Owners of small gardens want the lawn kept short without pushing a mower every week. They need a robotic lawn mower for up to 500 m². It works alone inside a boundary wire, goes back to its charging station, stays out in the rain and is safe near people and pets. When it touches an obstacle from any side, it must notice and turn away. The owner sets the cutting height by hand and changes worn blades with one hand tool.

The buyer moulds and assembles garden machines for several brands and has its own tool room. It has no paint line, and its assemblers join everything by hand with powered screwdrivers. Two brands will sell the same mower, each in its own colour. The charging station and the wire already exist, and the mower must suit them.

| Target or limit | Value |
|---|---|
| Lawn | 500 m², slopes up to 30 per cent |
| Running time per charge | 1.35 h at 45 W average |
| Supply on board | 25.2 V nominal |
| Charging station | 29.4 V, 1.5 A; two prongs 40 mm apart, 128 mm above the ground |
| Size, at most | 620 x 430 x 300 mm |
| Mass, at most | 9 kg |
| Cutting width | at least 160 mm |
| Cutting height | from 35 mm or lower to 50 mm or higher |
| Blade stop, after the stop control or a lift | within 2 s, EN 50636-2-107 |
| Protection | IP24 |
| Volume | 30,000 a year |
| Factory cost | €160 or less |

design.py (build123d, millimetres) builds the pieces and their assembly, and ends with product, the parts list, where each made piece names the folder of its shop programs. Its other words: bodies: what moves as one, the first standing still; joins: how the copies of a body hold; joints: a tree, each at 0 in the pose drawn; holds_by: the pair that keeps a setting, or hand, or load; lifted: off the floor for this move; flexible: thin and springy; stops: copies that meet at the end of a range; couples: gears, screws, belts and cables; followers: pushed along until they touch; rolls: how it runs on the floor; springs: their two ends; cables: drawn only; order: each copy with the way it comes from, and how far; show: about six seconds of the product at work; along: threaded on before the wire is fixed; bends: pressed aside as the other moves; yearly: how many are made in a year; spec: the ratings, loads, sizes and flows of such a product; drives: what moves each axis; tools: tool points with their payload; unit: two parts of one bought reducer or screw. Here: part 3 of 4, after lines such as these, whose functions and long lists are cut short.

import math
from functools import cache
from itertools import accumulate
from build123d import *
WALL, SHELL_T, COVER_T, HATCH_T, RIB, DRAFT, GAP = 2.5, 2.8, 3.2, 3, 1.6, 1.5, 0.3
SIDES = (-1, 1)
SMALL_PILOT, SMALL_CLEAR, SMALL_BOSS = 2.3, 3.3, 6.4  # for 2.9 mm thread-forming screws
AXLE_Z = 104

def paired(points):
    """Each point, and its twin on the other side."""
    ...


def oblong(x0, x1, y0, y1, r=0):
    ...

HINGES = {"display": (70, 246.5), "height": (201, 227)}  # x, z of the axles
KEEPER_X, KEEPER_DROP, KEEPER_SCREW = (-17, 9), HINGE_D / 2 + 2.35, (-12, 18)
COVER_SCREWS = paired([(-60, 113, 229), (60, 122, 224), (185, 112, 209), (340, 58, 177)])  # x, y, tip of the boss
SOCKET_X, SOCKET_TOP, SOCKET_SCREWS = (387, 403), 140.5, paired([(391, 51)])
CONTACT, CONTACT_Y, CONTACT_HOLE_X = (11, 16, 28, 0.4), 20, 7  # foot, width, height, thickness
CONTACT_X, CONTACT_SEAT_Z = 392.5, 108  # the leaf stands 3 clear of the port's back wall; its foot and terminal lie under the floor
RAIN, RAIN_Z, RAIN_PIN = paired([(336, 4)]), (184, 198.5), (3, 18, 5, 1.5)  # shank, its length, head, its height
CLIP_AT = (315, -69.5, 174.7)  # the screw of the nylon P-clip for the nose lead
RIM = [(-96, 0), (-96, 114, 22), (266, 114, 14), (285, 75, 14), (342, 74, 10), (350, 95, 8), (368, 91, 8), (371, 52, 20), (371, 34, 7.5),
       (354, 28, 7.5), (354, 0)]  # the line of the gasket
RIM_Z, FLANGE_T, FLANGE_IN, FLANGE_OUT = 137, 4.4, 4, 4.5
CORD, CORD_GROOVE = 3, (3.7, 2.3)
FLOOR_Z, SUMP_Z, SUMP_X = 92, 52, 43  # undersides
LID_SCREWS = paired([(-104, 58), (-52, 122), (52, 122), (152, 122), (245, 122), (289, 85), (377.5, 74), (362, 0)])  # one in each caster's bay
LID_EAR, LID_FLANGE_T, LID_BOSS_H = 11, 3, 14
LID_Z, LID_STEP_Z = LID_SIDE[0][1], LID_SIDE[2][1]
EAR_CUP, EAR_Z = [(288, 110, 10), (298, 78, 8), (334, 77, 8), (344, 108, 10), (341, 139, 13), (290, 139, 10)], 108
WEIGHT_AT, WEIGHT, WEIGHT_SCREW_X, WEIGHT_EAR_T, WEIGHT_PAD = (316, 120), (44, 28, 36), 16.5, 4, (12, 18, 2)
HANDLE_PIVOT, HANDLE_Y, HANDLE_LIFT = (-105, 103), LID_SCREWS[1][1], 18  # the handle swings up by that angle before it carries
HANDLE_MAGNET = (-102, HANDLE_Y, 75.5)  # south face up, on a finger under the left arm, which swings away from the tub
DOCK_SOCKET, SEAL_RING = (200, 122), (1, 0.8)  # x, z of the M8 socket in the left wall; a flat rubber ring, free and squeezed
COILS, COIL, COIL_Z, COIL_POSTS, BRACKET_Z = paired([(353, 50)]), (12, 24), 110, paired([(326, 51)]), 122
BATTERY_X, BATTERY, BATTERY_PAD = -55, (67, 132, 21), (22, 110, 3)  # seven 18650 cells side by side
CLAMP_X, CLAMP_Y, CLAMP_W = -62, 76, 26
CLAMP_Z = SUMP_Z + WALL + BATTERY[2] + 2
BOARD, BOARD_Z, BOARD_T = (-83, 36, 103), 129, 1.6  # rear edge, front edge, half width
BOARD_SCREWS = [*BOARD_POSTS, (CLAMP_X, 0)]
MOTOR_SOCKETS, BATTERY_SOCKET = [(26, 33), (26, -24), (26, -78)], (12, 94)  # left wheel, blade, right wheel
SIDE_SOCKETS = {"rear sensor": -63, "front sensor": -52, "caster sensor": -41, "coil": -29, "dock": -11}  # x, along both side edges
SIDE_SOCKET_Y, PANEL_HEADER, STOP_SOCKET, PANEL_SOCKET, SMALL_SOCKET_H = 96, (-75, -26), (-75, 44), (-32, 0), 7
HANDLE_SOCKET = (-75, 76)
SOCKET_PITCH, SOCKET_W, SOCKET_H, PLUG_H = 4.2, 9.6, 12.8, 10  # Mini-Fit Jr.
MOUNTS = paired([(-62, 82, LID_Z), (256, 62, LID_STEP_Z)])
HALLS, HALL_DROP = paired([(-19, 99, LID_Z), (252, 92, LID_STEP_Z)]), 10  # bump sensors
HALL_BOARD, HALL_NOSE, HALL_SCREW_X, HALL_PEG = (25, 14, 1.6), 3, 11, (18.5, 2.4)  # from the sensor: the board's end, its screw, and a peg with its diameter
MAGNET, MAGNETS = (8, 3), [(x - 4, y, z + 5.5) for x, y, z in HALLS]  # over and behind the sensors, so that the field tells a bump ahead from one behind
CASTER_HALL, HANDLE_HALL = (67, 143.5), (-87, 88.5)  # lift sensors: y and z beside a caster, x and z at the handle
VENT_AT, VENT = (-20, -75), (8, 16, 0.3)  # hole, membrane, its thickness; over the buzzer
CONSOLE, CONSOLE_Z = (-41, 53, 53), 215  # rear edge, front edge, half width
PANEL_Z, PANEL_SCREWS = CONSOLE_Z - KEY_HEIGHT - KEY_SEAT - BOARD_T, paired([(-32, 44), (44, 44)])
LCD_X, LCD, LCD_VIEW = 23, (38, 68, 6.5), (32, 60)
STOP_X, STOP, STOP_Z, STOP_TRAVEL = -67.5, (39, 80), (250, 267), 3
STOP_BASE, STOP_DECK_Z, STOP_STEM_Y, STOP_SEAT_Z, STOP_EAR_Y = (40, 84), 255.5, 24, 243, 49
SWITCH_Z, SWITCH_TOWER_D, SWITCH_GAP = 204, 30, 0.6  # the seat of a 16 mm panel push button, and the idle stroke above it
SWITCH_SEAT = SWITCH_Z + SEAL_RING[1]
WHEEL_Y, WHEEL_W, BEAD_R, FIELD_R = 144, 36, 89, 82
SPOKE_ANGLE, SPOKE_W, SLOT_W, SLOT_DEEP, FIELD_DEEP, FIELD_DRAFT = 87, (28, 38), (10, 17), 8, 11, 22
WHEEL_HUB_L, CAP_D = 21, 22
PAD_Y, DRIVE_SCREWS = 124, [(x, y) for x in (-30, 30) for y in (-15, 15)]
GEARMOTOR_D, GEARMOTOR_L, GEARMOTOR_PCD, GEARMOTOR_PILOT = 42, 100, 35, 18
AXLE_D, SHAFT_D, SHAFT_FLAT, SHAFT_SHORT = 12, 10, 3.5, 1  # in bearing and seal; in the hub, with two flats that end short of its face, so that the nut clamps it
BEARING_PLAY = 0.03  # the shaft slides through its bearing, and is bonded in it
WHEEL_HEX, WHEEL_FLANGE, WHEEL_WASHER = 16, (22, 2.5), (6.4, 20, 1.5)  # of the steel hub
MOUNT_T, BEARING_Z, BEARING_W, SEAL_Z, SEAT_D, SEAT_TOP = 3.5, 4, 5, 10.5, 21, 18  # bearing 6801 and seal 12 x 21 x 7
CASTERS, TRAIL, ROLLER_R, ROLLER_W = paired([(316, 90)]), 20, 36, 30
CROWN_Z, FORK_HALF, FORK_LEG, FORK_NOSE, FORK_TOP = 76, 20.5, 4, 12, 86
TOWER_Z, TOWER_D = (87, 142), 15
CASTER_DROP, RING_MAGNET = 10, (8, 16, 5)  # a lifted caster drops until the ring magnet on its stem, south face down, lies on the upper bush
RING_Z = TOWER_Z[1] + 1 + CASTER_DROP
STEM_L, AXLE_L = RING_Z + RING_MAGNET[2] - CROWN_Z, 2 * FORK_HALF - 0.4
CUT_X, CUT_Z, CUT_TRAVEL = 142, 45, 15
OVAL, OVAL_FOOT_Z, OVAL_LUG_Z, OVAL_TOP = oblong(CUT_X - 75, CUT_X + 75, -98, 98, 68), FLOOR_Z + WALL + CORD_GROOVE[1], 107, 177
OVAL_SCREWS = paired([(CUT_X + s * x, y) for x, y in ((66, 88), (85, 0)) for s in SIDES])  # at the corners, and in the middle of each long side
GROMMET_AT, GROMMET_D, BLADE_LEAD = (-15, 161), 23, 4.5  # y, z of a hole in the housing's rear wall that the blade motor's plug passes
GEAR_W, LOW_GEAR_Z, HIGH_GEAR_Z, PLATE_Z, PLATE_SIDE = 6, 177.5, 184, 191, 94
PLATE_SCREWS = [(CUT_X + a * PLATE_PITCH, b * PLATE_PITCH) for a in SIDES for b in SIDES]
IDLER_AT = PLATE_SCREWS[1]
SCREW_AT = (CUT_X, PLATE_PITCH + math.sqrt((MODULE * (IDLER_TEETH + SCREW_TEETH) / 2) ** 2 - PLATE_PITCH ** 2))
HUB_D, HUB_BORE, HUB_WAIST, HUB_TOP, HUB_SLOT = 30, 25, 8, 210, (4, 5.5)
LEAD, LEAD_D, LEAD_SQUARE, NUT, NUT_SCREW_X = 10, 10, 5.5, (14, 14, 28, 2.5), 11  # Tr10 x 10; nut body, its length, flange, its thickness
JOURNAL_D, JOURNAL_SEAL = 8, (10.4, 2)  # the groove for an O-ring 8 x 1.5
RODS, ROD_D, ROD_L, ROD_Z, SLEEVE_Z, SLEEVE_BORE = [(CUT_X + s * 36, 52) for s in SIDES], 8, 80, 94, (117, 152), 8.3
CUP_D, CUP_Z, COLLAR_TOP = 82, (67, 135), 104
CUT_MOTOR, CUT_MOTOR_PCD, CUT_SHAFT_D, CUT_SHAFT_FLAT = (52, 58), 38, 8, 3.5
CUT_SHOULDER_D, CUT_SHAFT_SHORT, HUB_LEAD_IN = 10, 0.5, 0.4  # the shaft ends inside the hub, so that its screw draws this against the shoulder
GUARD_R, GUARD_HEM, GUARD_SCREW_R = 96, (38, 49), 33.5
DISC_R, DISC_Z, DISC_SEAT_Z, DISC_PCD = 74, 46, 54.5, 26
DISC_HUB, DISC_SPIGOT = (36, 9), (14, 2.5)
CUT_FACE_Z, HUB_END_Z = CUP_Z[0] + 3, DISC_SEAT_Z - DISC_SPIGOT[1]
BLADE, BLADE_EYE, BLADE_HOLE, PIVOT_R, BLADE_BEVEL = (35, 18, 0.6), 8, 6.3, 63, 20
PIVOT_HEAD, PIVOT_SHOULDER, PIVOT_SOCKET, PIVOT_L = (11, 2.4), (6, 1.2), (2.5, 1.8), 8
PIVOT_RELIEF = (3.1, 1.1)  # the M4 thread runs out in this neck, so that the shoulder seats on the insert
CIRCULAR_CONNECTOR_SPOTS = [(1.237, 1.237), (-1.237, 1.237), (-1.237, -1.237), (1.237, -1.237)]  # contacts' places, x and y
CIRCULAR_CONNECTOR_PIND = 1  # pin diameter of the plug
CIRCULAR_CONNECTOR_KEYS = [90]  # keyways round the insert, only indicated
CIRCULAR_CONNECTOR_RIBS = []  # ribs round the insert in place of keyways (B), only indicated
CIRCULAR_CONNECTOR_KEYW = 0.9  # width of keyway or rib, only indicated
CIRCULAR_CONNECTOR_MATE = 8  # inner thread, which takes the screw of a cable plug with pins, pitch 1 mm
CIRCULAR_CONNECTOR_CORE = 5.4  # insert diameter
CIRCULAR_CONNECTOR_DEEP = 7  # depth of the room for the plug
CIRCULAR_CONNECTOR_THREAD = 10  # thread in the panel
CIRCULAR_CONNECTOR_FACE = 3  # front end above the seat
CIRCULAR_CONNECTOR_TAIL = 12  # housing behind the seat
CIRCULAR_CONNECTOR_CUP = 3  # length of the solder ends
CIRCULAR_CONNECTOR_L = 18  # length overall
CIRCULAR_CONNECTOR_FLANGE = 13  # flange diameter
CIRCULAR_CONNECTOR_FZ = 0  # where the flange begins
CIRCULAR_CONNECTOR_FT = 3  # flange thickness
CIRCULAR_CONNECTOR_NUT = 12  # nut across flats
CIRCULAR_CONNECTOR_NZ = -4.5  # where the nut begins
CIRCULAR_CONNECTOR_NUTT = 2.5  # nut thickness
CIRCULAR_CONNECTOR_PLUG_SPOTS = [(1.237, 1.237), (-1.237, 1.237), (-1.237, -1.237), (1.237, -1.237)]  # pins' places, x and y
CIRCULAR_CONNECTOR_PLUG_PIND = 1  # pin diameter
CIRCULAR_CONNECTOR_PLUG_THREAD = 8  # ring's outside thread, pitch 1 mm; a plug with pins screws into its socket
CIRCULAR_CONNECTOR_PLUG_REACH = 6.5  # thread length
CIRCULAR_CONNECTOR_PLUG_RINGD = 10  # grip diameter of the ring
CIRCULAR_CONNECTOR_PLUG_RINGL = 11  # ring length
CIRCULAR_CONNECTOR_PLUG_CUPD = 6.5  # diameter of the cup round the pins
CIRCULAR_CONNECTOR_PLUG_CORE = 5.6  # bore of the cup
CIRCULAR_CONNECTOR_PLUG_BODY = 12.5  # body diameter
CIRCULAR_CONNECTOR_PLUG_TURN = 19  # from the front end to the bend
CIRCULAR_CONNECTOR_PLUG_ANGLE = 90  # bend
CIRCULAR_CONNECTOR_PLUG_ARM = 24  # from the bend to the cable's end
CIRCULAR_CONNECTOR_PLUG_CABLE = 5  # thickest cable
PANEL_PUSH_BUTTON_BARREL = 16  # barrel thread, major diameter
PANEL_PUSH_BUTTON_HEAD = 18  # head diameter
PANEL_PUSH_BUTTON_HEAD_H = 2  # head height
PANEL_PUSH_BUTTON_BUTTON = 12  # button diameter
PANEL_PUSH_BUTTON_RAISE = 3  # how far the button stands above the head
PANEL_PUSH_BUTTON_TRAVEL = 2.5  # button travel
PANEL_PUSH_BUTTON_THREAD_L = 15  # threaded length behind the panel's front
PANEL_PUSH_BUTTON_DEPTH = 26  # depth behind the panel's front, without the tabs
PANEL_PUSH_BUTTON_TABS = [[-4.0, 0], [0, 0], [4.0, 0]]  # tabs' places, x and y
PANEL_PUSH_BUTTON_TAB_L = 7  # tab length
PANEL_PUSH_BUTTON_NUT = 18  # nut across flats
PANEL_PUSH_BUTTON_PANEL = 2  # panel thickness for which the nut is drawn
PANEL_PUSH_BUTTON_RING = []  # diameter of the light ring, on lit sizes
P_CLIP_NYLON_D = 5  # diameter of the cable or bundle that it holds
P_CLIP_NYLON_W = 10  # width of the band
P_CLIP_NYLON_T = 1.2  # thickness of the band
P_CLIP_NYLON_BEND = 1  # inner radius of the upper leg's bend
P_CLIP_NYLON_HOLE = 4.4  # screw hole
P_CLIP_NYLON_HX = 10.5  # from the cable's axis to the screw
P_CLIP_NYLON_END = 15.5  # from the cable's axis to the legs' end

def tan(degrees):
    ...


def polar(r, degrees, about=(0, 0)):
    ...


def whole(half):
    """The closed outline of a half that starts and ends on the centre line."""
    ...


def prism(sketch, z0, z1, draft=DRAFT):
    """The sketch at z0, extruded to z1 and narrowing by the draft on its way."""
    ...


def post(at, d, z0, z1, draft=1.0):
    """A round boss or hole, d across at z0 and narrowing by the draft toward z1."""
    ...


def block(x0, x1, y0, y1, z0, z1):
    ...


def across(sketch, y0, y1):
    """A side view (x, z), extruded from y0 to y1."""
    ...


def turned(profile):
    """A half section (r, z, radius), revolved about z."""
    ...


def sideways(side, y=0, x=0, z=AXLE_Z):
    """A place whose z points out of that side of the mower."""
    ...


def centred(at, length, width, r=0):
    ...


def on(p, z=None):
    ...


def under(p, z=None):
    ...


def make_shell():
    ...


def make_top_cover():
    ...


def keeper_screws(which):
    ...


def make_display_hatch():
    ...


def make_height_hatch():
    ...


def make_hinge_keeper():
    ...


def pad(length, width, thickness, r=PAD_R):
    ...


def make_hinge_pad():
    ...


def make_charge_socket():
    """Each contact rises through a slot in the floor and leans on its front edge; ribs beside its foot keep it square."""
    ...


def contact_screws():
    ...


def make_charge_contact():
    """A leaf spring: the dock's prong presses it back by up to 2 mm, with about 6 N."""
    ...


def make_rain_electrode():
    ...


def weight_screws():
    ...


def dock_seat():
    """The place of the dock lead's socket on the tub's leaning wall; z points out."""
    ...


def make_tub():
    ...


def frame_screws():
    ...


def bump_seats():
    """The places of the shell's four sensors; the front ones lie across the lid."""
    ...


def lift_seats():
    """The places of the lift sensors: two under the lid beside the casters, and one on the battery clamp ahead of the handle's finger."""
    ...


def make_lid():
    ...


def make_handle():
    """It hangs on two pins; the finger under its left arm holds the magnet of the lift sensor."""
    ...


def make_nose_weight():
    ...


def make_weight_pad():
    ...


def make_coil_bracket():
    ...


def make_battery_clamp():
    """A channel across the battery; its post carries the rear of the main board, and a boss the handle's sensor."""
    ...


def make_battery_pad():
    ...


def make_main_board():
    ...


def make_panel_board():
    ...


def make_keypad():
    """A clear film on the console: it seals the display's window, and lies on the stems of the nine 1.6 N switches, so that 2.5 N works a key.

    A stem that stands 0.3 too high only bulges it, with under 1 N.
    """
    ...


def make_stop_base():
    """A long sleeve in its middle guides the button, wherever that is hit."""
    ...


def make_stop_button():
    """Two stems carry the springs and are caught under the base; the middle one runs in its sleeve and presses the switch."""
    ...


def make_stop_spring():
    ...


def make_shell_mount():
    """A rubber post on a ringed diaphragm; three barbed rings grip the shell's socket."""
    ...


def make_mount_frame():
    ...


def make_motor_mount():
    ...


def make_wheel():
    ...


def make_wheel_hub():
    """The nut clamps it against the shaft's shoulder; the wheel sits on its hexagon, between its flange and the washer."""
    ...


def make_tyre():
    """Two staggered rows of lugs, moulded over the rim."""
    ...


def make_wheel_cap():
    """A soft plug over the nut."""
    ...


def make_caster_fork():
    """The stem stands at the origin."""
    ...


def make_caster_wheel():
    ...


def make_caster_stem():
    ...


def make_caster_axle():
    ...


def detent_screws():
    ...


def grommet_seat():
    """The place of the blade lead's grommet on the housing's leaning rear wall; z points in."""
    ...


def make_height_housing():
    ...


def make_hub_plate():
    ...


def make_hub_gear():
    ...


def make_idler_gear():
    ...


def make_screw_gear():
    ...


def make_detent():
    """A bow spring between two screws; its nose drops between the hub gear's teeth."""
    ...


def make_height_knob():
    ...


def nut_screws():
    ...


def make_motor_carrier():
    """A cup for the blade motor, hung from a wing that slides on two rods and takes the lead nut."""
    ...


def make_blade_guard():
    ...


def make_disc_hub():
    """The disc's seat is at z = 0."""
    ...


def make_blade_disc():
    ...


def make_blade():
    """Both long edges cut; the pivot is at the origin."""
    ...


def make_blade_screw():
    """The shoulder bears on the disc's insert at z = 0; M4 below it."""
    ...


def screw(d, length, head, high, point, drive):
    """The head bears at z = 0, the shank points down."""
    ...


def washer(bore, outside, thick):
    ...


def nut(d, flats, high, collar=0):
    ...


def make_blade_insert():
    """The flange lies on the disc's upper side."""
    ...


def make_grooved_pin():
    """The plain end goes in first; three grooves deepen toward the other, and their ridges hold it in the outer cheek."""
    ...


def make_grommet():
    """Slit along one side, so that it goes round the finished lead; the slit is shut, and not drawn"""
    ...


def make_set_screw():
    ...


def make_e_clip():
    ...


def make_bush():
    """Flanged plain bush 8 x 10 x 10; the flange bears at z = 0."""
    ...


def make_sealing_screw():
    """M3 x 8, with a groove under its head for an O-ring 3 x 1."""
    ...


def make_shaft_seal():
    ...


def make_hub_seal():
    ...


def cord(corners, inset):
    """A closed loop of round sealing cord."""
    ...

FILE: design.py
def make_gearmotor():
    """Planetary gearbox, brushless motor and Hall board cap; the mounting face is at z = 0."""
    r = GEARMOTOR_D / 2
    with BuildPart() as case:
        add(turned([(0, -GEARMOTOR_L), (r - 1, -GEARMOTOR_L, 2), (r - 1, -88), (r, -88), (r, -48), (r - 0.6, -48), (r - 0.6, -46), (r, -46), (r, 0),
                    (GEARMOTOR_PILOT / 2, 0), (GEARMOTOR_PILOT / 2, 2), (AXLE_D / 2 + 0.03, 2), (AXLE_D / 2 + 0.03, -15), (0, -15)]))
        add([post(polar(GEARMOTOR_PCD / 2, a), 3, 0, -8, 0) for a in range(45, 360, 90)], mode=Mode.SUBTRACT)
    return case.part


def make_gearmotor_shaft():
    """Cones lead the hub onto the flats, and bearing and seal onto the round part."""
    seat, r, neck = WHEEL_Y - PAD_Y, (AXLE_D - BEARING_PLAY) / 2, SHAFT_D / 2
    end = seat + WHEEL_HUB_L - SHAFT_SHORT
    with BuildPart() as shaft:
        add(turned([(0, -14.9), (r, -14.9), (r, seat - 1.2), (r - 0.4, seat), (neck, seat), (neck, end - 2), (3, end), (3, end + 10.8), (2.4, end + 11.4), (0, end + 11.4)]))
        add([block(s * SHAFT_FLAT, s * r, -r, r, seat, end) for s in SIDES], mode=Mode.SUBTRACT)
    return shaft.part


def make_blade_motor():
    r, h = CUT_MOTOR[0] / 2, CUT_MOTOR[1]
    with BuildPart() as case:
        add(turned([(0, h), (r - 1, h, 3), (r - 1, h - 9), (r, h - 9), (r, 0), (10, 0), (10, -2), (CUT_SHOULDER_D / 2 + 0.03, -2), (CUT_SHOULDER_D / 2 + 0.03, 30), (0, 30)]))
        add([post(polar(CUT_MOTOR_PCD / 2, a), 4, 0, 8, 0) for a in range(45, 360, 90)], mode=Mode.SUBTRACT)
    return case.part


def make_blade_motor_shaft():
    """With a shoulder for the hub, a flat for the set screw, and an M4 hole in its end."""
    seat, end, r = DISC_SEAT_Z + DISC_HUB[1] - CUT_FACE_Z, HUB_END_Z + CUT_SHAFT_SHORT - CUT_FACE_Z, CUT_SHAFT_D / 2 - 0.01
    with BuildPart() as shaft:
        add(turned([(2, end), (r - 0.5, end), (r, end + 0.5), (r, seat), (CUT_SHOULDER_D / 2, seat), (CUT_SHOULDER_D / 2, 29.9), (0, 29.9), (0, end + 11), (2, end + 11)]))
        add(block(CUT_SHAFT_FLAT, 2 * r, -r, r, end, seat), mode=Mode.SUBTRACT)
    return shaft.part


def make_lead_screw():
    low, high = SLEEVE_Z[0] - CUT_TRAVEL, OVAL_TOP - WALL - 3.5
    return post((0, 0), LEAD_D, low, high, 0).fuse(turned([(0, low - 7), (2.4, low - 7), (3, low - 6.2), (3, low), (0, low)]), post((0, 0), JOURNAL_D, high, LOW_GEAR_Z, 0),
                                                   prism(centred((0, 0), LEAD_SQUARE, LEAD_SQUARE), LOW_GEAR_Z, LOW_GEAR_Z + GEAR_W, 0))


def make_lead_nut():
    with BuildPart() as part:
        add([post((0, 0), NUT[0], 0, -NUT[1], 0), post((0, 0), NUT[2], 0, NUT[3], 0)])
        Hole(LEAD_D / 2 + 0.03)
        with GridLocations(2 * NUT_SCREW_X, 0, 2, 1):
            Hole(SMALL_CLEAR / 2)
    return part.part


def make_battery():
    """Seven cells side by side in shrink sleeve, under their protection board."""
    with BuildPart() as pack:
        with BuildSketch(Plane.YZ.offset(-BATTERY[0] / 2)), Locations((0, BATTERY[2] / 2)):
            RectangleRounded(BATTERY[1], BATTERY[2], 9)
        extrude(amount=BATTERY[0])
    return pack.part


def make_coil():
    r, h = COIL[0] / 2, COIL[1]
    return turned([(0, 0), (r, 0), (r, h - 7), (r - 1, h - 7), (r - 1, h - 3), (r, h - 3), (r, h, 1), (0, h)])


def make_hall_sensor():
    """The sensor stands on its board at the origin."""
    length, width, t = HALL_BOARD
    with BuildPart() as module:
        add([prism(oblong(-HALL_NOSE, length - HALL_NOSE, -width / 2, width / 2, 1), -t, 0, 0), block(-2, 2, -2, 2, 0, 6)])
        add([post((HALL_SCREW_X, 0), 3.2, -t, 0, 0), post((HALL_PEG[0], 0), HALL_PEG[1] + 0.2, -t, 0, 0)], mode=Mode.SUBTRACT)
    return module.part


def socket(ways):
    length = ways / 2 * SOCKET_PITCH + 1.2
    return prism(centred((0, 0), SOCKET_W, length), 0, SOCKET_H, 0) - prism(centred((0, 0), SOCKET_W - 1.4, length - 1.4), 3, SOCKET_H, 0) + block(-SOCKET_W / 2 - 1.4, 0.1 - SOCKET_W / 2, -1.7, 1.7, 8, 11)


def plug(ways):
    length, back = ways / 2 * SOCKET_PITCH + 1.2, -SOCKET_W / 2
    return prism(centred((0, 0), SOCKET_W, length), SOCKET_H, SOCKET_H + PLUG_H, 0).fuse(
        prism(centred((0, 0), SOCKET_W - 1.5, length - 1.5), 3.2, SOCKET_H, 0), block(back - 2.8, back, -2, 2, SOCKET_H + 2, SOCKET_H + 4), block(back - 2.8, back - 1.6, -2, 2, 7, SOCKET_H + 8),
        across([(back - 2.8, 5.9), (back - 1.8, 5.9), (back - 0.8, 7.9), (back - 2.8, 7.9)], -2, 2))


def make_circular_connector_shell():
    with BuildPart() as shell:
        with Locations((0, 0, -CIRCULAR_CONNECTOR_TAIL)):
            Cylinder(CIRCULAR_CONNECTOR_THREAD / 2, CIRCULAR_CONNECTOR_TAIL + CIRCULAR_CONNECTOR_FACE, align=(Align.CENTER, Align.CENTER, Align.MIN))
        with Locations((0, 0, CIRCULAR_CONNECTOR_FZ)):
            Cylinder(CIRCULAR_CONNECTOR_FLANGE / 2, CIRCULAR_CONNECTOR_FT, align=(Align.CENTER, Align.CENTER, Align.MIN))
        chamfer(shell.faces().sort_by(Axis.Z)[-1].edges(), 0.4)
        Cylinder(CIRCULAR_CONNECTOR_MATE / 2, 3 * CIRCULAR_CONNECTOR_L, mode=Mode.SUBTRACT)
    return shell.part


def make_circular_connector_insert():
    with BuildPart() as insert:
        with Locations((0, 0, -CIRCULAR_CONNECTOR_TAIL)):
            Cylinder(CIRCULAR_CONNECTOR_MATE / 2 - 0.03, CIRCULAR_CONNECTOR_TAIL + CIRCULAR_CONNECTOR_FACE - CIRCULAR_CONNECTOR_DEEP, align=(Align.CENTER, Align.CENTER, Align.MIN))
            Cylinder(CIRCULAR_CONNECTOR_CORE / 2, CIRCULAR_CONNECTOR_TAIL + CIRCULAR_CONNECTOR_FACE - 0.5, align=(Align.CENTER, Align.CENTER, Align.MIN))
        for turn in CIRCULAR_CONNECTOR_KEYS:  # keyways of the coding
            with Locations(Location((0, 0, CIRCULAR_CONNECTOR_FACE), (0, 0, turn)) * Location((CIRCULAR_CONNECTOR_CORE / 2, 0, 0))):
                Box(0.7, CIRCULAR_CONNECTOR_KEYW, 2 * CIRCULAR_CONNECTOR_DEEP, mode=Mode.SUBTRACT)
        for turn in CIRCULAR_CONNECTOR_RIBS:  # coding B has a rib instead, so that no A plug enters
            with Locations(Location((0, 0, CIRCULAR_CONNECTOR_FACE - 0.5 - CIRCULAR_CONNECTOR_DEEP / 2), (0, 0, turn)) * Location((CIRCULAR_CONNECTOR_CORE / 2, 0, 0))):
                Box(1.2, CIRCULAR_CONNECTOR_KEYW, CIRCULAR_CONNECTOR_DEEP)
        with Locations(*CIRCULAR_CONNECTOR_SPOTS):
            Cylinder(CIRCULAR_CONNECTOR_PIND / 2 + 0.23, 3 * CIRCULAR_CONNECTOR_L, mode=Mode.SUBTRACT)
    return insert.part


def make_circular_connector_contacts():
    with BuildPart() as contacts:
        with BuildSketch(Plane.XY.offset(-CIRCULAR_CONNECTOR_TAIL - CIRCULAR_CONNECTOR_CUP)):
            with Locations(*CIRCULAR_CONNECTOR_SPOTS):
                Circle(CIRCULAR_CONNECTOR_PIND / 2 + 0.2)
        extrude(amount=CIRCULAR_CONNECTOR_L - 0.8)
        for z, depth in ((CIRCULAR_CONNECTOR_FACE - 0.8, -CIRCULAR_CONNECTOR_DEEP), (-CIRCULAR_CONNECTOR_TAIL - CIRCULAR_CONNECTOR_CUP, CIRCULAR_CONNECTOR_CUP - 0.8)):  # for the plug's pins, and for the solder
            with BuildSketch(Plane.XY.offset(z)):
                with Locations(*CIRCULAR_CONNECTOR_SPOTS):
                    Circle(CIRCULAR_CONNECTOR_PIND / 2 + 0.02)
            extrude(amount=depth, mode=Mode.SUBTRACT)
    return contacts.part


def make_circular_connector_nut():
    with BuildPart() as nut:
        with BuildSketch(Plane.XY.offset(CIRCULAR_CONNECTOR_NZ)):
            RegularPolygon(CIRCULAR_CONNECTOR_NUT / 2, 6, major_radius=False)
            Circle(CIRCULAR_CONNECTOR_THREAD / 2 + 0.04, mode=Mode.SUBTRACT)
        extrude(amount=CIRCULAR_CONNECTOR_NUTT)
    return nut.part


def make_circular_connector_plug_body():
    arm = Location((0, 0, CIRCULAR_CONNECTOR_PLUG_TURN), (0, CIRCULAR_CONNECTOR_PLUG_ANGLE, 0))
    with BuildPart() as body:
        with Locations((0, 0, 0.4)):
            Cylinder(CIRCULAR_CONNECTOR_PLUG_CUPD / 2, CIRCULAR_CONNECTOR_PLUG_RINGL + 1, align=(Align.CENTER, Align.CENTER, Align.MIN))
        with Locations((0, 0, CIRCULAR_CONNECTOR_PLUG_RINGL + 0.1)):
            Cylinder(CIRCULAR_CONNECTOR_PLUG_BODY / 2, CIRCULAR_CONNECTOR_PLUG_TURN - CIRCULAR_CONNECTOR_PLUG_RINGL - 0.1, align=(Align.CENTER, Align.CENTER, Align.MIN))
        with Locations((0, 0, CIRCULAR_CONNECTOR_PLUG_TURN)):
            Sphere(CIRCULAR_CONNECTOR_PLUG_BODY / 2)  # the elbow, hidden in a straight plug
        with BuildSketch(Plane(arm)):
            Circle(CIRCULAR_CONNECTOR_PLUG_BODY / 2)
        extrude(amount=CIRCULAR_CONNECTOR_PLUG_ARM - 10)
        with BuildSketch(Plane(arm * Location((0, 0, CIRCULAR_CONNECTOR_PLUG_ARM - 10)))):
            Circle(CIRCULAR_CONNECTOR_PLUG_BODY / 2 - 0.8)
            with PolarLocations(CIRCULAR_CONNECTOR_PLUG_BODY / 2 - 0.8, 12):  # the gland nut's grip
                Circle(0.7, mode=Mode.SUBTRACT)
        extrude(amount=10)
        with BuildSketch(Plane(arm * Location((0, 0, CIRCULAR_CONNECTOR_PLUG_ARM)))):
            Circle(CIRCULAR_CONNECTOR_PLUG_CABLE / 2)
        extrude(amount=-12, mode=Mode.SUBTRACT)
        with BuildSketch():
            Circle(CIRCULAR_CONNECTOR_PLUG_CORE / 2)
        extrude(amount=CIRCULAR_CONNECTOR_PLUG_REACH + 0.5, mode=Mode.SUBTRACT)
        with Locations((0, CIRCULAR_CONNECTOR_PLUG_CORE / 2, 0.4)):  # the key
            Box(0.7, 0.5, CIRCULAR_CONNECTOR_PLUG_REACH + 0.5, align=(Align.CENTER, Align.CENTER, Align.MIN))
        with Locations(*CIRCULAR_CONNECTOR_PLUG_SPOTS):
            Cylinder(CIRCULAR_CONNECTOR_PLUG_PIND / 2 + 0.03, 2 * CIRCULAR_CONNECTOR_PLUG_RINGL, mode=Mode.SUBTRACT)
    return body.part

def make_circular_connector_plug_ring():
    with BuildPart() as ring:
        Cylinder(CIRCULAR_CONNECTOR_PLUG_THREAD / 2, CIRCULAR_CONNECTOR_PLUG_RINGL, align=(Align.CENTER, Align.CENTER, Align.MIN))
        chamfer(ring.faces().sort_by(Axis.Z)[0].edges(), 0.4)
        with BuildSketch(Plane.XY.offset(CIRCULAR_CONNECTOR_PLUG_REACH)):
            Circle(CIRCULAR_CONNECTOR_PLUG_RINGD / 2)
            with PolarLocations(CIRCULAR_CONNECTOR_PLUG_RINGD / 2, 24):
                Rectangle(0.7, 0.7, mode=Mode.SUBTRACT)
        extrude(amount=CIRCULAR_CONNECTOR_PLUG_RINGL - CIRCULAR_CONNECTOR_PLUG_REACH)
        Cylinder(CIRCULAR_CONNECTOR_PLUG_CUPD / 2 + 0.1, 3 * CIRCULAR_CONNECTOR_PLUG_RINGL, mode=Mode.SUBTRACT)
    return ring.part


def make_circular_connector_plug_pins():
    with BuildPart() as pins:
        with BuildSketch(Plane.XY.offset(1.5)):
            with Locations(*CIRCULAR_CONNECTOR_PLUG_SPOTS):
                Circle(CIRCULAR_CONNECTOR_PLUG_PIND / 2)
        extrude(amount=CIRCULAR_CONNECTOR_PLUG_RINGL - 1.5)
        chamfer(pins.faces().group_by(Axis.Z)[0].edges(), 0.2 * CIRCULAR_CONNECTOR_PLUG_PIND)
    return pins.part


def make_panel_push_button_body():
    with BuildPart() as body:
        with Locations((0, 0, PANEL_PUSH_BUTTON_HEAD_H / 2)):
            Cylinder(PANEL_PUSH_BUTTON_HEAD / 2, PANEL_PUSH_BUTTON_HEAD_H)
        chamfer(body.edges().sort_by(Axis.Z)[-1], 0.8)
        with Locations((0, 0, -PANEL_PUSH_BUTTON_THREAD_L / 2)):
            Cylinder(PANEL_PUSH_BUTTON_BARREL / 2, PANEL_PUSH_BUTTON_THREAD_L)
        with Locations((0, 0, -PANEL_PUSH_BUTTON_DEPTH / 2)):
            Cylinder(PANEL_PUSH_BUTTON_BARREL / 2 - 1, PANEL_PUSH_BUTTON_DEPTH)  # plastic switch block
        with Locations(*[(x, y, -PANEL_PUSH_BUTTON_DEPTH - PANEL_PUSH_BUTTON_TAB_L / 2) for x, y in PANEL_PUSH_BUTTON_TABS]):
            Box(0.5, 2.2 if PANEL_PUSH_BUTTON_BARREL < 14 else 2.8, PANEL_PUSH_BUTTON_TAB_L)
        with Locations(*[Location((x, y, -PANEL_PUSH_BUTTON_DEPTH - PANEL_PUSH_BUTTON_TAB_L + 2), (0, 90, 0)) for x, y in PANEL_PUSH_BUTTON_TABS]):
            Cylinder(0.6, 1, mode=Mode.SUBTRACT)
        for ring in PANEL_PUSH_BUTTON_RING:  # light ring round the button
            with Locations((0, 0, PANEL_PUSH_BUTTON_HEAD_H)):
                Cylinder(ring / 2, 0.5, mode=Mode.SUBTRACT)
        with Locations((0, 0, PANEL_PUSH_BUTTON_HEAD_H - 2.6 - PANEL_PUSH_BUTTON_TRAVEL)):
            Cylinder(PANEL_PUSH_BUTTON_BUTTON / 2 + 0.1, 9, align=(Align.CENTER, Align.CENTER, Align.MIN), mode=Mode.SUBTRACT)
    return body.part


def make_panel_push_button_button():
    with BuildPart() as button:
        with Locations((0, 0, PANEL_PUSH_BUTTON_HEAD_H - 2.5)):
            Cylinder(PANEL_PUSH_BUTTON_BUTTON / 2, 2.5 + PANEL_PUSH_BUTTON_RAISE, align=(Align.CENTER, Align.CENTER, Align.MIN))
        fillet(button.edges().sort_by(Axis.Z)[-1], 0.25)
    return button.part


def make_panel_push_button_nut():
    with BuildPart() as nut:
        with BuildSketch(Plane.XY.offset(-PANEL_PUSH_BUTTON_PANEL)):
            RegularPolygon(PANEL_PUSH_BUTTON_NUT / 2, 6, major_radius=False)
            Circle(PANEL_PUSH_BUTTON_BARREL / 2 + 0.04, mode=Mode.SUBTRACT)
        extrude(amount=-3)
    return nut.part


def make_p_clip_nylon_band():
    r, b = P_CLIP_NYLON_D / 2 + P_CLIP_NYLON_T / 2, P_CLIP_NYLON_BEND + P_CLIP_NYLON_T / 2  # to the middle of the band: the loop, the upper leg's bend
    zl, zu = r + P_CLIP_NYLON_T / 2, 1.5 * P_CLIP_NYLON_T + 0.2
    fall = math.asin((zl - zu - b) / (r + b))
    xb = (r + b) * math.cos(fall)
    deg = math.degrees(fall)
    with BuildPart() as band:
        with BuildLine(Plane.XZ) as path:
            Line((P_CLIP_NYLON_END, P_CLIP_NYLON_T / 2), (0, P_CLIP_NYLON_T / 2))
            CenterArc((0, zl), r, -90, -270 - deg)
            CenterArc((xb, zu + b), b, 180 - deg, 90 + deg)
            Line((xb, zu), (P_CLIP_NYLON_END, zu))
        with BuildSketch(Plane(origin=(P_CLIP_NYLON_END, 0, P_CLIP_NYLON_T / 2), x_dir=(0, 1, 0), z_dir=(-1, 0, 0))):
            Rectangle(P_CLIP_NYLON_W, P_CLIP_NYLON_T)
        sweep(path=path.line)
        with Locations((P_CLIP_NYLON_HX, 0)):
            Cylinder(P_CLIP_NYLON_HOLE / 2, 10, mode=Mode.SUBTRACT)
        fillet(band.edges().filter_by(Axis.Z).group_by(Axis.X)[-1], 0.4 * P_CLIP_NYLON_W)  # the legs' rounded ends
    return band.part


def dock_plug():
    return dock_seat() * Pos(Z=SEAL_RING[1] + CIRCULAR_CONNECTOR_FACE - CIRCULAR_CONNECTOR_PLUG_REACH)


def clip_seat():
    return Location(Plane(CLIP_AT, x_dir=(0, 1, 0), z_dir=(0, 0, -1))) * Pos(X=-P_CLIP_NYLON_HX)


def some(name, last, first=1):
    return [f"{name}-{k}" for k in range(first, last + 1)]


def made(folder, material, finish, **more):
    return {"folder": folder, "material": material, "finish": finish, **more}


def put(copies, way, travel):
    return {"put": [copies] if isinstance(copies, str) else copies, "from": list(way), "travel": travel}


def lead(d, corners, finish="black rubber", first="chassis"):
    """A cable along straight runs, bent at each corner to 3.2 diameters' radius; it starts on that body."""
    spots = [Vector(p) for p in corners]
    ways = [(b - a).normalized() for a, b in zip(spots, spots[1:])]
    through = [(spots[0], ways[0])]
    for spot, before, after in zip(spots[1:], ways, ways[1:]):
        reach = 3.2 * d * tan(before.get_angle(after) / 2)
        through += [(p, way) for p, way in ((spot - before * reach, before), (spot + after * reach, after)) if (p - through[-1][0]).length > d / 2]
    through = [stop for stop in through if (stop[0] - spots[-1]).length > d / 2] + [(spots[-1], ways[-1])]
    return {"d": d, "finish": finish, "through": [["chassis" if k else first, list(p), list(way)] for k, (p, way) in enumerate(through)]}


def tapped(d, pitch, pcd, deep):
    return [{"male": False, "d": d, "pitch": pitch, "from": [*polar(pcd / 2, a), 0], "to": [*polar(pcd / 2, a), deep]} for a in range(45, 360, 90)]


if __name__ == "__main__":
    big, small = screw(3.9, 13, 7.4, 3.2, 3.1, "cross"), screw(2.9, 9.5, 5.5, 2.4, 2.3, "cross")
    m3, m4, long_m4 = make_sealing_screw(), screw(4, 8, 7.6, 2.2, 0.5, "hex"), screw(4, 10, 7.6, 2.2, 0.5, "hex")
    drives, cutter = [sideways(s, PAD_Y) for s in SIDES], Pos(CUT_X, 0, 0)
    spokes = [Rot(Z=-s * SPOKE_ANGLE) for s in SIDES]
    wheels = [sideways(s, WHEEL_Y) * turn for s, turn in zip(SIDES, spokes)]
    rollers = [sideways(1, y, x - TRAIL, ROLLER_R) for x, y in CASTERS]
    pivots = [cutter * Rot(Z=a) * Pos(PIVOT_R, 0, 0) for a in (0, 120, 240)]
    keepers = [Pos(x, 0, z - KEEPER_DROP) for x, z in HINGES.values()]
    stems, magnet = paired([(STOP_X, STOP_STEM_Y)]), Solid.make_cylinder(MAGNET[0] / 2, MAGNET[1])
    board_top, panel_top, floor, dock_socket = BOARD_Z + BOARD_T, PANEL_Z + BOARD_T, FLOOR_Z + WALL, dock_seat() * Pos(Z=SEAL_RING[1])
    assembly = Compound(children=[
        Pos() * make_tub(),  # Tub-1
        Pos() * make_lid(),  # Lid-1
        Pos(Z=RIM_Z - CORD_GROOVE[1] + CORD / 2) * cord(whole(RIM), 0),  # Rim gasket-1
        *[on(p, RIM_Z + LID_FLANGE_T) * big for p in LID_SCREWS],  # Lid screw
        Pos() * make_handle(),  # Handle-1
        *[sideways(s, HANDLE_Y, *HANDLE_PIVOT) * make_grooved_pin() for s in SIDES],  # Handle pin
        on(HANDLE_MAGNET) * magnet,  # Handle magnet-1
        *[on(p, EAR_Z + WALL) * weight for weight in [make_nose_weight()] for p in paired([WEIGHT_AT])],  # Nose weight
        *[on(p, EAR_Z + WALL + WEIGHT[2]) * make_weight_pad() for p in paired([WEIGHT_AT])],  # Weight pad
        *[on(p, EAR_Z + WALL + WEIGHT_EAR_T) * big for p in weight_screws()],  # Weight screw
        Pos() * make_coil_bracket(),  # Coil bracket-1
        *[on(p, COIL_Z) * make_coil() for p in COILS],  # Boundary coil
        *[on(p, BRACKET_Z + WALL) * big for p in COIL_POSTS],  # Bracket screw
        dock_seat() * washer(CIRCULAR_CONNECTOR_THREAD, CIRCULAR_CONNECTOR_FLANGE, SEAL_RING[0]),  # Dock ring-1
        dock_socket * make_circular_connector_shell(),  # Dock socket-1
        dock_socket * make_circular_connector_insert(),  # Dock socket insert-1
        dock_socket * make_circular_connector_contacts(),  # Dock socket contacts-1
        dock_seat() * Pos(Z=-WALL - CIRCULAR_CONNECTOR_NZ - CIRCULAR_CONNECTOR_NUTT) * make_circular_connector_nut(),  # Dock nut-1
        dock_plug() * make_circular_connector_plug_body(),  # Dock plug-1
        dock_plug() * make_circular_connector_plug_ring(),  # Dock plug ring-1
        dock_plug() * make_circular_connector_plug_pins(),  # Dock plug pins-1
        Pos(BATTERY_X, 0, SUMP_Z + WALL) * make_battery(),  # Battery-1
        Pos(CLAMP_X, 0, CLAMP_Z - BATTERY_PAD[2]) * make_battery_pad(),  # Battery pad-1
        Pos(CLAMP_X, 0, CLAMP_Z) * make_battery_clamp(),  # Battery clamp-1
        *[on(p, CLAMP_Z + WALL) * big for p in paired([(CLAMP_X, CLAMP_Y)])],  # Clamp screw
        Pos(Z=BOARD_Z) * make_main_board(),  # Main board-1
        *[on(p, board_top) * small for p in BOARD_SCREWS],  # Board screw
        *[on(p, board_top) * socket(8) for p in MOTOR_SOCKETS],  # Motor socket
        *[on(p, board_top) * plug(8) for p in MOTOR_SOCKETS],  # Motor plug
        on(BATTERY_SOCKET, board_top) * socket(4),  # Battery socket-1
        on(BATTERY_SOCKET, board_top) * plug(4),  # Battery plug-1

        *[at * make_motor_mount() for at in drives],  # Motor mount
        *[at * Pos(Z=0.75) * Torus(23, 1) for at in drives],  # Mount seal
        *[at * on(p, MOUNT_T) * big for at in drives for p in DRIVE_SCREWS],  # Mount screw
        *[at * make_gearmotor() for at in drives],  # Gearmotor
        *[at * turn * make_gearmotor_shaft() for at, turn in zip(drives, spokes)],  # Gearmotor shaft
        *[at * on(polar(GEARMOTOR_PCD / 2, a), MOUNT_T) * m3 for at in drives for a in range(45, 360, 90)],  # Gearmotor screw
        *[at * on(polar(GEARMOTOR_PCD / 2, a), MOUNT_T + 0.4) * Torus(2, 0.5) for at in drives for a in range(45, 360, 90)],  # Screw seal
        *[at * Pos(Z=BEARING_Z) * washer(15, SEAT_D, BEARING_W) for at in drives],  # Bearing outer ring
        *[at * Pos(Z=BEARING_Z) * washer(AXLE_D, 14.9, BEARING_W) for at in drives],  # Bearing inner ring
        *[at * Pos(Z=SEAL_Z) * make_shaft_seal() for at in drives],  # Shaft seal
        *[at * wheel for wheel in [make_wheel()] for at in wheels],  # Wheel
        *[at * tyre for tyre in [make_tyre()] for at in wheels],  # Tyre
        *[at * make_wheel_hub() for at in wheels],  # Wheel hub
        *[at * Pos(Z=WHEEL_HUB_L) * washer(*WHEEL_WASHER) for at in wheels],  # Wheel washer
        *[at * Pos(Z=WHEEL_HUB_L + WHEEL_WASHER[2]) * nut(6, 10, 5.2, 1.8) for at in wheels],  # Wheel nut
        *[at * Pos(Z=WHEEL_W - 1) * make_wheel_cap() for at in wheels],  # Wheel cap

        *[on(p, TOWER_Z[1]) * make_bush() for p in CASTERS],  # Upper bush
        *[under(p, TOWER_Z[0]) * make_bush() for p in CASTERS],  # Lower bush
        *[on(p, 0) * make_caster_fork() for p in CASTERS],  # Caster fork
        *[on(p, CROWN_Z) * make_caster_stem() for p in CASTERS],  # Caster stem
        *[on(p, RING_Z) * washer(*RING_MAGNET) for p in CASTERS],  # Caster magnet
        *[on(p, CROWN_Z + STEM_L) * make_e_clip() for p in CASTERS],  # Stem clip
        *[at * make_caster_wheel() for at in rollers],  # Caster wheel
        *[at * Pos(Z=-AXLE_L / 2) * make_caster_axle() for at in rollers],  # Caster axle
        *[at * Pos(Z=AXLE_L / 2) * make_e_clip() for at in rollers],  # Axle clip

        Pos() * make_height_housing(),  # Height housing-1
        Pos(Z=floor + CORD / 2) * cord(OVAL, 1.4),  # Housing gasket-1
        *[on(p, OVAL_LUG_Z + WALL) * big for p in OVAL_SCREWS],  # Housing screw
        grommet_seat() * make_grommet(),  # Lead grommet-1
        on(SCREW_AT, LOW_GEAR_Z - JOURNAL_SEAL[1] / 2) * Torus(4.75, 0.75),  # Journal seal-1
        *[on(p, ROD_Z) * turned([(0, 0), (3.2, 0), (ROD_D / 2, 0.8), (ROD_D / 2, ROD_L - 0.8), (3.2, ROD_L), (0, ROD_L)]) for p in RODS],  # Guide rod
        on(SCREW_AT, 0) * make_lead_screw(),  # Lead screw-1
        on(SCREW_AT, CUP_Z[1]) * make_lead_nut(),  # Lead nut-1
        *[cutter * on(p, CUP_Z[1] + NUT[3]) * small for p in nut_screws()],  # Nut screw
        on(SCREW_AT, LOW_GEAR_Z) * make_screw_gear(),  # Screw gear-1
        on(IDLER_AT, LOW_GEAR_Z) * make_idler_gear(),  # Idler gear-1
        cutter * Pos(Z=HIGH_GEAR_Z) * make_hub_gear(),  # Hub gear-1
        cutter * Pos(Z=HIGH_GEAR_Z + 1) * make_detent(),  # Detent-1
        *[on(p, HIGH_GEAR_Z + 1 + WALL) * small for p in detent_screws()],  # Detent screw
        cutter * Pos(Z=PLATE_Z) * make_hub_plate(),  # Hub plate-1
        *[on(p, PLATE_Z + WALL) * big for p in PLATE_SCREWS],  # Plate screw
        cutter * Pos(Z=LID_Z) * make_hub_seal(),  # Hub seal-1
        cutter * make_height_knob(),  # Height knob-1
        cutter * Pos(Z=HUB_TOP + WALL) * small,  # Knob screw-1

        cutter * make_motor_carrier(),  # Motor carrier-1
        cutter * Pos(Z=CUT_FACE_Z) * make_blade_motor(),  # Blade motor-1
        cutter * Pos(Z=CUT_FACE_Z) * make_blade_motor_shaft(),  # Blade motor shaft-1
        *[cutter * under(polar(CUT_MOTOR_PCD / 2, a), CUP_Z[0]) * m4 for a in range(45, 360, 90)],  # Blade motor screw
        cutter * make_blade_guard(),  # Blade guard-1
        *[cutter * under(polar(GUARD_SCREW_R, a), CUP_Z[0] - WALL) * big for a in (0, 120, 240)],  # Guard screw
        cutter * Pos(Z=DISC_SEAT_Z) * make_disc_hub(),  # Disc hub-1
        cutter * Pos(CUT_SHAFT_FLAT + 10, 0, DISC_SEAT_Z + DISC_HUB[1] / 2) * Rot(0, 90, 0) * make_set_screw(),  # Set screw-1
        cutter * under((0, 0), HUB_END_Z) * washer(4.3, 12, 1),  # Hub washer-1
        cutter * under((0, 0), HUB_END_Z - 1) * long_m4,  # Hub screw-1
        cutter * make_blade_disc(),  # Blade disc-1
        *[cutter * under(polar(DISC_PCD / 2, a), DISC_SEAT_Z - WALL) * long_m4 for a in (60, 180, 300)],  # Disc screw
        *[at * Pos(Z=DISC_Z - PIVOT_SHOULDER[1]) * make_blade() for at in pivots],  # Blade
        *[at * under((0, 0), DISC_Z) * make_blade_screw() for at in pivots],  # Blade screw
        *[at * Pos(Z=DISC_Z) * make_blade_insert() for at in pivots],  # Blade insert

        Pos(Z=PANEL_Z) * make_panel_board(),  # Panel board-1
        *[under(p, PANEL_Z) * small for p in PANEL_SCREWS],  # Panel screw
        Pos(LCD_X, 0, panel_top) * pad(*LCD, 1),  # Display-1
        Pos((CONSOLE[0] + CONSOLE[1]) / 2, 0, CONSOLE_Z) * make_keypad(),  # Keypad-1
        on(VENT_AT, LID_Z) * Solid.make_cylinder(VENT[1] / 2, VENT[2]),  # Vent membrane-1
        Pos(STOP_X, 0, SWITCH_Z) * washer(PANEL_PUSH_BUTTON_BARREL, PANEL_PUSH_BUTTON_HEAD, SEAL_RING[0]),  # Switch ring-1
        Pos(STOP_X, 0, SWITCH_SEAT) * make_panel_push_button_body(),  # Stop switch-1
        Pos(STOP_X, 0, SWITCH_SEAT) * make_panel_push_button_button(),  # Stop plunger-1
        Pos(STOP_X, 0, SWITCH_Z - WALL + PANEL_PUSH_BUTTON_PANEL) * make_panel_push_button_nut(),  # Switch nut-1
        Pos(X=STOP_X) * make_stop_base(),  # Stop base-1
        *[on(p, LID_Z + WALL) * small for p in paired([(STOP_X, STOP_EAR_Y)])],  # Base screw
        Pos(X=STOP_X) * make_stop_button(),  # Stop button-1
        *[on(p, STOP_SEAT_Z) * make_stop_spring() for p in stems],  # Stop spring
        *[under(p, STOP_SEAT_Z - WALL) * washer(3.2, 9, 0.8) for p in stems],  # Button washer
        *[under(p, STOP_SEAT_Z - WALL - 0.8) * small for p in stems],  # Button screw
        *[on(p) * make_shell_mount() for p in MOUNTS],  # Shell mount
        *[on(p) * make_mount_frame() for p in MOUNTS],  # Mount frame
        *[on(p, p[2] + WALL) * small for p in frame_screws()],  # Frame screw
        *[at * make_hall_sensor() for at in bump_seats()],  # Hall sensor
        *[at * make_hall_sensor() for at in lift_seats()],  # Lift sensor
        *[at * under((HALL_SCREW_X, 0), -HALL_BOARD[2]) * small for at in bump_seats() + lift_seats()],  # Sensor screw

        Pos() * make_shell(),  # Shell-1
        Pos() * make_top_cover(),  # Top cover-1
        *[under(p, p[2] - WALL) * big for p in COVER_SCREWS],  # Cover screw
        Pos() * make_display_hatch(),  # Display hatch-1
        Pos() * make_height_hatch(),  # Height hatch-1
        *[at * make_hinge_keeper() for at in keepers],  # Hinge keeper
        *[at * make_hinge_pad() for at in keepers],  # Hinge pad
        *[under(p, p[2] - WALL) * small for which in HINGES for p in keeper_screws(which)],  # Keeper screw
        Pos() * make_charge_socket(),  # Charge socket-1
        *[under(p, SOCKET_TOP - WALL) * small for p in SOCKET_SCREWS],  # Socket screw
        *[Pos(CONTACT_X, y, z - CONTACT[3]) * make_charge_contact() for x, y, z in contact_screws()],  # Charge contact
        *[under(p, p[2] - CONTACT[3]) * small for p in contact_screws()],  # Contact screw
        *[on(p, RAIN_Z[1]) * make_rain_electrode() for p in RAIN],  # Rain electrode
        *[on(p) * magnet for p in MAGNETS],  # Shell magnet
        clip_seat() * make_p_clip_nylon_band(),  # Cable clip-1
        under(CLIP_AT, CLIP_AT[2] - 2 * P_CLIP_NYLON_T - 0.2) * big,  # Clip screw-1
    ])

UP, DOWN, AHEAD, BACK, LEFT, RIGHT = (0, 0, 1), (0, 0, -1), (1, 0, 0), (-1, 0, 0), (0, 1, 0), (0, -1, 0)
DOCK_OUT = tuple(dock_seat().z_axis.direction)
DOCK_IN, GROMMET_OUT = (tuple(-seat.z_axis.direction) for seat in (dock_seat(), grommet_seat()))
STAINLESS = {"material": "stainless steel 304", "finish": "stainless steel"}
PLATED, GILT = {"material": "brass, nickel plated", "finish": "nickel"}, {"material": "brass, gold plated", "finish": "gold"}
BLACK, GREEN, SATIN = "#1c1c1e plastic", "#2fae78 plastic", "#333438 plastic"
HANDS = {1: "right", 2: "left"}
GEARMOTOR = "brushless planetary gear motor 42 mm with Hall sensors, 24 V 15 W, 100:1, 35 rpm, 3.2 N m, shaft to order"
BLADE_MOTOR = "brushless motor 52 mm with Hall sensors and sealed bearings, 24 V 40 W, 3200 rpm, shaft to order"
LEAD_SET = "lead screw Tr10x10 stainless, with journals, square end and flanged nut"
STOP_SWITCH = "panel push button 16 mm, momentary, raised, 3 A"
DOCK_CONNECTOR = "circular connector M8 A, 4 pins, panel, front mount, 30 V, 3 A"
DOCK_PLUG = "circular cable plug M8 A, 4 pins, angled, 30 V, 3 A"
PLUG_Z, SMALL_PLUG_Z = BOARD_Z + BOARD_T + SOCKET_H + PLUG_H, BOARD_Z + BOARD_T + SMALL_SOCKET_H


def drive_steps(k):
    """The bearing is pressed into the bare mount, by its outer ring. The gearmotor's shaft slides through it, and is bonded with a retaining compound (Loctite 641),
    so that no press force passes through the gearbox. The seal follows, over the shaft's cone."""
    out = (0, SIDES[k - 1], 0)
    back = (0, -out[1], 0)
    return [{"group": f"{HANDS[k]} drive", "steps": [
        {"put": [f"Motor mount-{k}"]}, put([f"Bearing outer ring-{k}", f"Bearing inner ring-{k}"], out, 20),
        put(f"Mount seal-{k}", back, 8), put([f"Gearmotor-{k}", f"Gearmotor shaft-{k}"], back, 60),
        put(some("Screw seal", 4 * k, 4 * k - 3), out, 20), put(some("Gearmotor screw", 4 * k, 4 * k - 3), out, 25), put(f"Shaft seal-{k}", out, 45)]},
        put(f"@{HANDS[k]} drive", out, 110), put(some("Mount screw", 4 * k, 4 * k - 3), out, 25)]


def wheel_steps(k):
    out = (0, SIDES[k - 1], 0)
    return [{"group": f"{HANDS[k]} wheel", "steps": [{"put": [f"Wheel-{k}"]}, {"put": [f"Tyre-{k}"], "in_place": "poured"}, put(f"Wheel hub-{k}", (0, -out[1], 0), 25)]},
            put(f"@{HANDS[k]} wheel", out, 45), put(f"Wheel washer-{k}", out, 20), put(f"Wheel nut-{k}", out, 20), put(f"Wheel cap-{k}", out, 12)]


def caster_steps(k):
    return [{"group": f"{HANDS[k]} caster", "steps": [{"put": [f"Caster fork-{k}"]}, put(f"Caster stem-{k}", DOWN, 145), put(f"Caster wheel-{k}", DOWN, 60),
                                                      put(f"Caster axle-{k}", RIGHT, 50), put(f"Axle clip-{k}", BACK, 15)]},
            put(f"@{HANDS[k]} caster", DOWN, 85), put(f"Caster magnet-{k}", UP, 15), put(f"Stem clip-{k}", BACK, 15)]


def side_socket(name, side):
    """The last two corners of a lead that comes down on one of the main board's side sockets."""
    return [(SIDE_SOCKETS[name], side * SIDE_SOCKET_Y, z) for z in (SMALL_PLUG_Z + 18, SMALL_PLUG_Z)]


def spot(place, *p):
    return tuple((place * Pos(*p)).position)


def motor_leads():
    (left, blade, right), end, z, top, rise = MOTOR_SOCKETS, PAD_Y - GEARMOTOR_L, GROMMET_AT[1], PLUG_Z + 17, BOARD[1] + 22
    return [lead(5, [(0, end, AXLE_Z), (0, end - 20, AXLE_Z), (rise, 18, AXLE_Z), (rise, 18, top), (*left, top), (*left, PLUG_Z)]),
            lead(5, [(0, -end, AXLE_Z), (0, 20 - end, AXLE_Z), (rise - 6, -20, AXLE_Z), (rise - 4, -52, AXLE_Z + 24), (rise - 2, -58, top), (*right, top), (*right, PLUG_Z)]),
            lead(BLADE_LEAD, [(CUT_X + 8, 14, CUT_FACE_Z + CUT_MOTOR[1]), (CUT_X + 8, 14, z), (CUT_X + 42, -22, z - 3), (CUT_X + 8, -58, z), spot(grommet_seat(), 0, 0, 30),
                              spot(grommet_seat(), 0, 0, -11), (*blade, top + 4), (*blade, PLUG_Z)], first="carrier"),
            lead(4, [(BATTERY_X + BATTERY[0] / 2, 56, SUMP_Z + 16), (32, 56, SUMP_Z + 16), (32, 56, AXLE_Z), (rise - 6, 56, AXLE_Z + 20), (rise - 6, 56, top), (*BATTERY_SOCKET, top),
                     (*BATTERY_SOCKET, PLUG_Z)], "red rubber")]


def sensor_leads(s):
    """The rear one has a loop, so that the lid lifts far enough to reach the plugs."""
    (xr, yr, zr), (xf, yf, zf), (xc, yc), wall, drop = HALLS[1], HALLS[3], COILS[1], OVAL[2][1] + 5, HALL_DROP + HALL_BOARD[2]
    (xl, _), (yl, zl) = CASTERS[1], CASTER_HALL
    loop = [(x, s * y, zr - 19) for x, y in ((xr, yr), (-12, 58), (SIDE_SOCKETS["rear sensor"], 58), (SIDE_SOCKETS["rear sensor"], SIDE_SOCKET_Y))]
    along = lambda z, rise: [(222, s * wall, RIM_Z + z), (60, s * wall, RIM_Z + z), (20, s * wall, RIM_Z + rise)]
    return [lead(2, [(xr, s * yr, zr - drop), *loop, side_socket("rear sensor", s)[1]]),
            lead(2, [(xf, s * yf, zf - drop), (xf, s * yf, RIM_Z + 7), *along(7, 31), *side_socket("front sensor", s)]),
            lead(2, [(xl, s * yl, zl - HALL_BOARD[2]), (xl, s * yl, RIM_Z - 4), (276, s * (yl - 4), RIM_Z - 4), (240, s * (wall - 6), RIM_Z + 1), *along(1, 26), *side_socket("caster sensor", s)]),
            lead(2, [(xc, s * yc, COIL_Z + COIL[1]), (xc, s * yc, RIM_Z + 4), (330, s * 39, RIM_Z + 3), (280, s * 39, RIM_Z - 5), *along(-5, 21), *side_socket("coil", s)], "white rubber")]


def handle_lead():
    """From the battery clamp up behind the main board."""
    (x, z), rear, high = HANDLE_HALL, BOARD[0] - 4, SMALL_PLUG_Z + 12
    return lead(2, [(x + 1, HANDLE_Y, z + HALL_BOARD[2]), (x + 1, HANDLE_Y, z + 15), (rear, HANDLE_Y, BOARD_Z - 8), (rear, HANDLE_Y, high), (*HANDLE_SOCKET, high), (*HANDLE_SOCKET, SMALL_PLUG_Z)])


def dock_leads():
    """Four cores from contacts and electrodes join in one sheath at the clip on the right. It lies in a loop on the lid's nose and runs down to the plug on the left:
    0.4 m, so that it is plugged in while the shell stands beside the chassis. From its socket a second lead runs to the board."""
    x, y, z = spot(clip_seat(), 0, 0, P_CLIP_NYLON_T + P_CLIP_NYLON_D / 2)
    inside, wall, high = spot(dock_seat(), 0, 0, -27), OVAL[2][1] + 5, RIM_Z + 14
    sheath = lambda dy, dz: [(x + 32, y + dy, z + dz), (x + 5, y + dy, z + dz)]
    loop = [(268, 135, 160), (292, 100, 172), (296, 42, 170), (354, 32, 155), (354, -28, 155), (296, -36, 170), (x - 31, y, z + 1)]
    return [lead(4.8, [*(spot(dock_plug(), CIRCULAR_CONNECTOR_PLUG_ARM + run, 0, CIRCULAR_CONNECTOR_PLUG_TURN) for run in (-10, 11)), *loop, (x + 5, y, z)]),
            *(lead(1.4, [(xc, yc, zc - 2.8), (xc, yc, 98 - 1.5 * s), (xc - 2, -62 - s, 98 - 1.5 * s), (xc - 7, -62 - s, 140), (374, -68 - s, 161 + s), *sheath(1.1 * s, 0)], finish)
              for (xc, yc, zc), s, finish in zip(contact_screws(), SIDES, ("black rubber", "red rubber"))),
            *(lead(1.4, [(xr, yr, RAIN_Z[1] - RAIN_PIN[1]), (xr, yr, 166 - 2 * s), (354, -50, 166 - 2 * s), *sheath(0, -1.1 * s)], "yellow rubber") for (xr, yr), s in zip(RAIN, SIDES)),
            lead(3, [spot(dock_seat(), 0, 0, SEAL_RING[1] - CIRCULAR_CONNECTOR_TAIL - CIRCULAR_CONNECTOR_CUP), inside, (*inside[:2], high), (172, wall, high), (60, wall, high), (20, wall, high + 24),
                     (SIDE_SOCKETS["dock"], SIDE_SOCKET_Y, high + 24), side_socket("dock", 1)[1]])]


def thread(male, d, pitch, z0, z1):
    return {"male": male, "d": d, "pitch": pitch, "from": [0, 0, z0], "to": [0, 0, z1]}


def hatch_steps(k, name):
    return [put(name, UP, 30), {"group": f"keeper {k}", "steps": [{"put": [f"Hinge keeper-{k}"]}, put(f"Hinge pad-{k}", UP, 5)]}, put(f"@keeper {k}", DOWN, 60),
            put(some("Keeper screw", 2 * k, 2 * k - 1), DOWN, 20)]


product = {
    "name": "Robotic lawn mower",
    "yearly": 30000,
    "pieces": {
        "Shell": made("shell", "ASA", SATIN),
        "Top cover": made("top_cover", "ASA", GREEN),
        "Display hatch": made("display_hatch", "ASA", GREEN),

        "Height hatch": made("height_hatch", "ASA", "#3d3f45 plastic"),
        "Hinge keeper": made("hinge_keeper", "PA6-GF30", BLACK),
        "Hinge pad": made("hinge_pad", "rubber EPDM", "black rubber"),
        "Charge socket": made("charge_socket", "PA6-GF30", BLACK),
        "Charge contact": made("charge_contact", "phosphor bronze", "nickel", flexible=True),
        "Rain electrode": made("rain_electrode", "stainless steel 304", "stainless steel"),
        "Tub": made("tub", "PP-GF30", BLACK),
        "Lid": made("lid", "PC-ABS", BLACK),
        "Handle": made("handle", "PA6-GF30", BLACK),
        "Nose weight": made("nose_weight", "sintered steel", "zinc steel"),
        "Weight pad": made("weight_pad", "rubber EPDM", "black rubber"),
        "Coil bracket": made("coil_bracket", "PC-ABS", BLACK),
        "Battery clamp": made("battery_clamp", "PP-GF30", BLACK),
        "Battery pad": made("battery_pad", "foam", "black foam"),
        "Main board": made("main_board", "FR4", "green"),
        "Panel board": made("panel_board", "FR4", "green"),
        "Keypad": made("keypad", "PC", "clear"),
        "Stop base": made("stop_base", "PP-GF30", BLACK),
        "Stop button": made("stop_button", "ASA", "#d8283a plastic"),
        "Stop spring": made("stop_spring", "stainless steel 304", "stainless steel"),
        "Shell mount": made("shell_mount", "rubber EPDM", "black rubber"),
        "Mount frame": made("mount_frame", "PP-GF30", BLACK),
        "Motor mount": made("motor_mount", "PA6-GF30", BLACK),
        "Wheel": made("wheel", "PP-GF30", BLACK),
        "Wheel hub": made("wheel_hub", "sintered steel", "zinc steel"),
        "Tyre": made("tyre", "TPE", "#26272a plastic"),
        "Wheel cap": made("wheel_cap", "TPE", BLACK),
        "Caster fork": made("caster_fork", "PA6-GF30", BLACK),
        "Caster wheel": made("caster_wheel", "PA6", BLACK),
        "Caster stem": made("caster_stem", "stainless steel 304", "stainless steel"),
        "Caster axle": made("caster_axle", "stainless steel 304", "stainless steel"),
        "Height housing": made("height_housing", "PP-GF30", BLACK),
        "Hub plate": made("hub_plate", "PP-GF30", BLACK),
        "Hub gear": made("hub_gear", "acetal (POM)", BLACK),
        "Idler gear": made("idler_gear", "PA6", BLACK),
        "Screw gear": made("screw_gear", "acetal (POM)", BLACK),
        "Detent": made("detent", "acetal (POM)", BLACK, flexible=True),
        "Height knob": made("height_knob", "ASA", GREEN),
        "Motor carrier": made("motor_carrier", "PP-GF30", BLACK),
        "Blade guard": made("blade_guard", "PP-GF30", BLACK),
        "Disc hub": made("disc_hub", "aluminium 6061-T6", "aluminium", threads=[
            *({"male": False, "d": 4, "pitch": 0.7, "from": [*polar(DISC_PCD / 2, a), 0], "to": [*polar(DISC_PCD / 2, a), DISC_HUB[1]]} for a in (60, 180, 300)),
            {"male": False, "d": 4, "pitch": 0.7, "from": [DISC_HUB[0] / 2, 0, DISC_HUB[1] / 2], "to": [CUT_SHAFT_D / 2, 0, DISC_HUB[1] / 2]}]),
        "Blade disc": made("blade_disc", "PA6-GF30", BLACK),
        "Blade": made("blade", "stainless steel 420", "stainless steel"),
        "Blade screw": made("blade_screw", "bolt steel 23MnB4", "zinc steel", threads=[thread(True, 4, 0.7, -PIVOT_RELIEF[1], -PIVOT_L)]),

        "Gearmotor": {"bought": GEARMOTOR, "material": "steel", "finish": "zinc steel", "grams": 600, "threads": tapped(3, 0.5, GEARMOTOR_PCD, -8)},
